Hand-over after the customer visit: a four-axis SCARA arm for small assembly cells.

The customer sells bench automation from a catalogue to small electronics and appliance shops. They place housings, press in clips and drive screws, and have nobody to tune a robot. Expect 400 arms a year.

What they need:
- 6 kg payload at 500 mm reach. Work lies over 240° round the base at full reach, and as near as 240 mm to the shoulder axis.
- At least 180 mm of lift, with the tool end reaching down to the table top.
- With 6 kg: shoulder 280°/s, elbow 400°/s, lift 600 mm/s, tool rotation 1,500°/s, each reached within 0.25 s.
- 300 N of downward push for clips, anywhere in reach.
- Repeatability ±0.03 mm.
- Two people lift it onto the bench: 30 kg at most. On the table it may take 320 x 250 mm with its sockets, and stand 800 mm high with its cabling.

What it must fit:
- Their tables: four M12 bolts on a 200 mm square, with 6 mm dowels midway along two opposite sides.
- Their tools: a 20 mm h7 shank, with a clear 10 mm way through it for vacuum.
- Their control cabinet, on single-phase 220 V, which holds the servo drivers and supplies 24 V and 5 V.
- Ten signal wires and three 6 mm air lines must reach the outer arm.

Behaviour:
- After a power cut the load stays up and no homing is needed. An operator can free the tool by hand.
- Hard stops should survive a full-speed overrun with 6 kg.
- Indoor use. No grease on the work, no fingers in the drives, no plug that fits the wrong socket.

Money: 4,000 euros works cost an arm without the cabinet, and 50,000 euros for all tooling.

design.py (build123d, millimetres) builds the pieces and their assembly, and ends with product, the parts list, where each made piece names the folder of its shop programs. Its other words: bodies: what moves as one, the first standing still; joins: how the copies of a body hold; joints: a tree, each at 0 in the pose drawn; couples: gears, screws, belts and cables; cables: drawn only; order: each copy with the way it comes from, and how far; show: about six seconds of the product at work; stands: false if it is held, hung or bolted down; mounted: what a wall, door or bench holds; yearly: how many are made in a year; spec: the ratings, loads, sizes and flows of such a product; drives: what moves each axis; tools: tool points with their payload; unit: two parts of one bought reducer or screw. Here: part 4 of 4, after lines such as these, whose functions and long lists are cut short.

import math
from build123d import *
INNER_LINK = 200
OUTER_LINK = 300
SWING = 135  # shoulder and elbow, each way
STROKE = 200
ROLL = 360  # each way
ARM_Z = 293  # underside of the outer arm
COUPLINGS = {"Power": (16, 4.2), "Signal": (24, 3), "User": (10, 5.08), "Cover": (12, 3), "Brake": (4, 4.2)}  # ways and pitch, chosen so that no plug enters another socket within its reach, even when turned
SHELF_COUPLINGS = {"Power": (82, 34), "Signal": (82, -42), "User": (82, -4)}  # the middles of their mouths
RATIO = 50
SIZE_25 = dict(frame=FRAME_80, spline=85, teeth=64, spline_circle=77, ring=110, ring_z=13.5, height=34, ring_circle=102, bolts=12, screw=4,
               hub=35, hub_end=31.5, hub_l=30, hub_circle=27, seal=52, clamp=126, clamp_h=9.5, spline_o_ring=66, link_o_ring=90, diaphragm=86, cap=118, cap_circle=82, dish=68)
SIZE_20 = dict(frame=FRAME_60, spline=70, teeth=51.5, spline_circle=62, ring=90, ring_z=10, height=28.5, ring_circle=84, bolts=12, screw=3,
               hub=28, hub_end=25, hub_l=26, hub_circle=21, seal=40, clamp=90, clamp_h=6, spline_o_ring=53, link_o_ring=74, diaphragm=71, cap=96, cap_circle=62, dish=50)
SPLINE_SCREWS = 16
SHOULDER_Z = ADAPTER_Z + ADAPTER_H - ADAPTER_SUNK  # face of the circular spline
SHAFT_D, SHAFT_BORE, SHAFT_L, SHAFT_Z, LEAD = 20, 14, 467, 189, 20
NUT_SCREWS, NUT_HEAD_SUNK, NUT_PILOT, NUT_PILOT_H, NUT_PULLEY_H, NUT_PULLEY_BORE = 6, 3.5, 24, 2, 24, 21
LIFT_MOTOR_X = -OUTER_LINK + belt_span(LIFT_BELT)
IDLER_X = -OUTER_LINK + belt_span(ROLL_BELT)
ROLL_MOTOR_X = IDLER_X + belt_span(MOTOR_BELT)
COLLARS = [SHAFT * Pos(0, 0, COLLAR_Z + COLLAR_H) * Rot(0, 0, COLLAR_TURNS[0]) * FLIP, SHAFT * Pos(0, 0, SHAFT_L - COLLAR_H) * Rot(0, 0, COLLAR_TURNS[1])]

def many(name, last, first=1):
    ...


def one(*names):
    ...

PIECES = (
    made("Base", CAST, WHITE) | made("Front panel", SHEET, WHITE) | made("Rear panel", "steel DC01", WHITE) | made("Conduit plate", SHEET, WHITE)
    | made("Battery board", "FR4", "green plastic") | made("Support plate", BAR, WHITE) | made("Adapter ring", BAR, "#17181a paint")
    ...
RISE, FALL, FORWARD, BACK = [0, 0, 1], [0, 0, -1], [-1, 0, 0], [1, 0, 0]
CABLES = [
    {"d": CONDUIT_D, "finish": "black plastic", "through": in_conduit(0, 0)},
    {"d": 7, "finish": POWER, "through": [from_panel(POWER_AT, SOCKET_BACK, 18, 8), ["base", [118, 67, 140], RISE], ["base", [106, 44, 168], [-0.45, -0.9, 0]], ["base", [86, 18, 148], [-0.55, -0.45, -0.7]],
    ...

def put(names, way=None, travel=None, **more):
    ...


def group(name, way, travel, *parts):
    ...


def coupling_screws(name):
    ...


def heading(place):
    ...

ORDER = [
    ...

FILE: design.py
    *group("hood", RISE, 400,  # it is wired on the bench, slipped over the conduit's free end, and plugged in while it is 150 above its place
           put("Cover-1"), put(many("Side limiter", 3), [0, -1, 0], 10), put(many("Side limiter", 6, 4), [0, 1, 0], 10), put(many("Roof limiter", 2), RISE, 15), put(many("Socket limiter", 2), BACK, 10),
           put("Brake button-1", RISE, 30), put("Button nut-1", FALL, 30),
           put("User socket-2", BACK, 10), put(many("Socket screw", 4, 3), BACK, 40), put(many("User socket nut", 2), FORWARD, 10)),
    put(many("Cover screw", 3), [0, -1, 0], 15), put(many("Cover screw", 6, 4), [0, 1, 0], 15), put(many("Roof screw", 2), RISE, 15),
    *group("conduit foot", BACK, 90, put("Conduit plate-1"), put("Conduit cuff-1", RISE, 20), put("Cuff nut-1", FALL, 15), put("Cable insert-1", FALL, 15)), put(many("Conduit plate screw", 4), RISE, 25),
    *group("lower collar", FALL, 70, put("Stop collar-1"), put("Collar screw-1", heading(COLLARS[0] * Plane.XZ.location), 25)),
    *group("upper collar", RISE, 20, put("Stop collar-2"), put("Collar screw-2", heading(COLLARS[1] * Plane.XZ.location), 25)), put("Shaft circlip-1", RISE, 10),
    *group("connector panel", BACK, 110,
           put("Rear panel-1"), put("Signal socket-1", BACK, 20), put("Socket nut-1", FORWARD, 20), put("Power socket-1", BACK, 20), put(many("Power socket screw", 4), BACK, 40),
           put(many("Air fitting", 3), BACK, 30), *[put(name, FORWARD, 25) for name in many("Air fitting nut", 3)], put("User socket-1", BACK, 10), put(many("Socket screw", 2), BACK, 40),
           put("Earth washer-1", FORWARD, 10), put("Earth terminal-1", FORWARD, 10), put("Earth screw-1", FORWARD, 15), put("Earth washer-5", BACK, 10), put("Earth nut-1", BACK, 10),
           put(many("Board standoff", 4), FORWARD, 15), put(many("Standoff screw", 4), BACK, 15), put("Battery board-1", FORWARD, 10), put(many("Board screw", 4), FORWARD, 15),
           put("Cell holder-1", FORWARD, 10), put(many("Holder screw", 2), FORWARD, 25), put(many("Lithium cell", 2), FORWARD, 20),
           *group("couplings", FORWARD, 20, put("Plug bracket-1"), *[step for name in SHELF_COUPLINGS for step in (put(f"{name} coupling-1", RISE, 10), put(coupling_screws(name), RISE, 20))]),
           put(many("Plug bracket screw", 3), FORWARD, 15), put([f"{name} plug-1" for name in SHELF_COUPLINGS], FORWARD, 15)),
    put(many("Rear panel screw", 4), BACK, 15), put("Front panel-1", FORWARD, 10), put(many("Front panel screw", 4), FORWARD, 15),
]

TOOL_X = -INNER_LINK - OUTER_LINK


def hinge(name, on, moves, x, limit=None):
    return {"name": name, "type": "hinge", "on": on, "moves": moves, "at": [x, 0, ARM_Z if x else SHOULDER_Z], "axis": [0, 0, 1], **({"range": [-limit, limit]} if limit else {})}


product = {
    "name": "Four-axis SCARA robot, 6 kg, 500 mm",
    "yearly": 400,
    "pieces": PIECES,

    "bodies": {
        "base": one("Base"),
        "shoulder rotor": one("Shoulder rotor", "Shoulder hub", "Shoulder wave generator", "Shoulder coupling slider", "Shoulder coupling hub", "Shoulder shaft screw") + many("Shoulder hub screw", 4),
        "inner link": one("Inner link", "Shoulder flexspline", "Shoulder ring", "Shoulder O-ring", "Shoulder cap", "Elbow flexspline", "Elbow ring", "Elbow O-ring", "Elbow cap", "Stop post", "Post screw", "Zero screw")
        + many("Shoulder bolt", SIZE_25["bolts"]) + many("Elbow bolt", SIZE_20["bolts"]) + many("Cap screw", 6) + many("Access plug", 2) + many("Elbow buffer", 2),
        "elbow rotor": one("Elbow rotor", "Elbow hub", "Elbow wave generator", "Elbow coupling slider", "Elbow coupling hub", "Elbow shaft screw") + many("Elbow hub screw", 4),
        "outer arm": one("Chassis", "Chassis O-ring", "Elbow seal", "Elbow circular spline", "Elbow motor", "Spline nut ring", "Screw nut ring", "Bearing housing", "Roll motor", "Lift motor", "Nut plate",
                         "Roll belt", "Motor belt", "Lift belt", "Brake plate", "Brake", "Tension bar", "Tension screw", "Harness bracket", "Cover", "Brake button", "Button nut",
                         "Cover coupling", "Cover plug", "Brake coupling", "Brake plug")
        + [f"{name}-2" for name in ("Stop post", "Post screw", "Conduit cuff", "Cuff nut", "User socket", "Earth terminal", "Earth washer", "Earth screw", "Earth nut", "Cable insert")]
        + [copy for name, count in (("Elbow spline screw", SPLINE_SCREWS), ("Elbow motor screw", 4), ("Spline nut screw", NUT_SCREWS), ("Screw nut screw", NUT_SCREWS), ("Housing screw", 4), ("Bearing outer ring", 2),
                                    ("Motor plate", 2), ("Plate screw", 8), ("Motor screw", 8), ("Nut plate screw", 4), ("Brake plate screw", 4), ("Brake screw", 3), ("Bar screw", 2),
                                    ("Bracket screw", 4), ("Cover screw", 6), ("Roof screw", 2), ("Dowel", 2), ("Brake dowel", 2), ("User socket nut", 2),
                                    ("Side limiter", 6), ("Roof limiter", 2), ("Socket limiter", 2)) for copy in many(name, count)]
        + many("Air fitting", 6, 4) + many("Air fitting nut", 6, 4) + many("Socket screw", 4, 3) + coupling_screws("Cover") + coupling_screws("Brake") + ["Earth washer-6"],
        "spline nut": one("Spline nut", "Spline nut pulley", "Lower buffer") + many("Pulley screw", 4),
        "shaft": one("Shaft", "Shaft circlip") + many("Stop collar", 2) + many("Collar screw", 2),
        "screw nut": one("Screw nut", "Screw nut pulley", "Upper buffer") + many("Pulley screw", 8, 5),
        "lift rotor": one("Lift rotor", "Lift motor pulley", "Brake shaft", "Brake key", "Brake rotor", "Brake circlip") + ["Set screw-2"] + many("Brake shaft screw", 4),
        "idler": one("Pinion shaft", "Pinion", "Idler pulley", "Bearing spacer", "Circlip") + many("Bearing inner ring", 2),
        "roll rotor": one("Roll rotor", "Roll motor pulley", "Set screw")},
    "joins": [["Idler pulley-1", "Pinion shaft-1", "press"], ["Pinion-1", "Pinion shaft-1", "press"], ["Shoulder seal-1", "Adapter ring-1", "press"], ["Elbow seal-1", "Chassis-1", "press"], ["Circlip-1", "Pinion shaft-1", "snap"],
              ["Bearing outer ring-2", "Bearing housing-1", "press"], *[[ring, "Pinion shaft-1", "press"] for ring in many("Bearing inner ring", 2)],
              *[[collar, "Shaft-1", "clamp"] for collar in many("Stop collar", 2)], *[[cell, "Cell holder-1", "snap"] for cell in many("Lithium cell", 2)],
              *[[f"Cable insert-{k}", f"Conduit cuff-{k}", "press"] for k in (1, 2)], *[[pin, "Chassis-1", "press"] for pin in many("Dowel", 2)],
              *[[pin, "Motor plate-2", "press"] for pin in many("Brake dowel", 2)], *[[pin, "Support plate-1", "press"] for pin in many("Block dowel", 2)],
              *[[sleeve, "Cover-1", "press"] for sleeve in many("Side limiter", 6) + many("Roof limiter", 2) + many("Socket limiter", 2)],
              ["Brake circlip-1", "Brake shaft-1", "snap"], ["Shaft circlip-1", "Shaft-1", "snap"], *[[f"{name} plug-1", f"{name} coupling-1", "snap"] for name in COUPLINGS],
              *[[pad, "Stop block-1", "glue"] for pad in many("Stop pad", 2)], ["Lower buffer-1", "Spline nut-1", "glue"], ["Upper buffer-1", "Screw nut-1", "glue"],
              *[[buffer, "Inner link-1", "glue"] for buffer in many("Elbow buffer", 2)]],
    "joints": [  # each range is the axis' own; the controller also holds shoulder plus elbow within 195 degrees each way, which keeps the outer arm off the conduit and the lower collar 10 off the rear panel's sockets and their plugs
        hinge("shoulder", "base", "inner link", 0, SWING), hinge("elbow", "inner link", "outer arm", -INNER_LINK, SWING), hinge("roll", "outer arm", "spline nut", TOOL_X, ROLL),
        {"name": "lift", "type": "slide", "on": "spline nut", "moves": "shaft", "at": [TOOL_X, 0, ARM_Z], "axis": [0, 0, 1], "range": [-STROKE, 0]},
        hinge("shoulder rotor", "base", "shoulder rotor", 0), hinge("elbow rotor", "outer arm", "elbow rotor", -INNER_LINK), hinge("screw nut", "outer arm", "screw nut", TOOL_X),
        hinge("lift rotor", "outer arm", "lift rotor", LIFT_MOTOR_X - INNER_LINK), hinge("idler", "outer arm", "idler", IDLER_X - INNER_LINK), hinge("roll rotor", "outer arm", "roll rotor", ROLL_MOTOR_X - INNER_LINK)],
    "couples": [
        {"follows": "shoulder rotor", "drive": "shoulder", "ratio": -RATIO, "between": one("Shoulder wave generator", "Shoulder flexspline"), "unit": True},
        {"follows": "elbow rotor", "drive": "elbow", "ratio": RATIO, "between": one("Elbow wave generator", "Elbow flexspline"), "unit": True},
        {"follows": "screw nut", "drive": "lift", "ratio": -360 / LEAD, "between": one("Screw nut", "Shaft"), "unit": True},  # it also turns with the roll, one to one
        {"follows": "lift rotor", "drive": "screw nut", "between": one("Lift motor pulley", "Screw nut pulley"), "belt": "Lift belt-1"},
        {"follows": "idler", "drive": "roll", "between": one("Pinion", "Spline nut pulley"), "belt": "Roll belt-1"},
        {"follows": "roll rotor", "drive": "idler", "between": one("Roll motor pulley", "Idler pulley"), "belt": "Motor belt-1"}],
    "drives": [  # shoulder and elbow are rated by their reducers, the roll's peak by its second belt (360 N of the 400 that it may carry); the drivers' current limits hold them to it
        {"joint": "shoulder", "by": one("Shoulder motor", "Shoulder rotor"), "rated": 39, "peak": 98, "speed": 315, "brake": False},
        {"joint": "elbow", "by": one("Elbow motor", "Elbow rotor"), "rated": 25, "peak": 56, "speed": 460, "brake": False},
        {"joint": "lift", "by": one("Lift motor", "Lift rotor"), "rated": 350, "peak": 1000, "speed": 700, "brake": True, "with": "roll"},
        {"joint": "roll", "by": one("Roll motor", "Roll rotor"), "rated": 6, "peak": 12, "speed": 1800, "brake": True}],  # unbraked, the load would spiral the shaft down through the screw nut
    "tools": [{"on": "Shaft-1", "at": [TOOL_X, 0, SHAFT_Z], "payload_kg": 6}],
    "cables": CABLES,
    "order": ORDER,
    "show": [
        {"move": {"shoulder": 50, "elbow": 70, "roll": -120}, "seconds": 1}, {"move": {"lift": -160}, "seconds": 0.5}, {"move": {"lift": 0}, "seconds": 0.5},
        {"move": {"shoulder": -45, "elbow": -75, "roll": 240}, "seconds": 1.6}, {"move": {"lift": -160}, "seconds": 0.5}, {"move": {"roll": 150}, "seconds": 0.4}, {"move": {"lift": 0}, "seconds": 0.5},
        {"move": {"shoulder": 0, "elbow": 0, "roll": 0}, "seconds": 1}],
    "stands": False,
    "mounted": one("Base"),
    "spec": {"grams": 25500, "volts": 220},
}
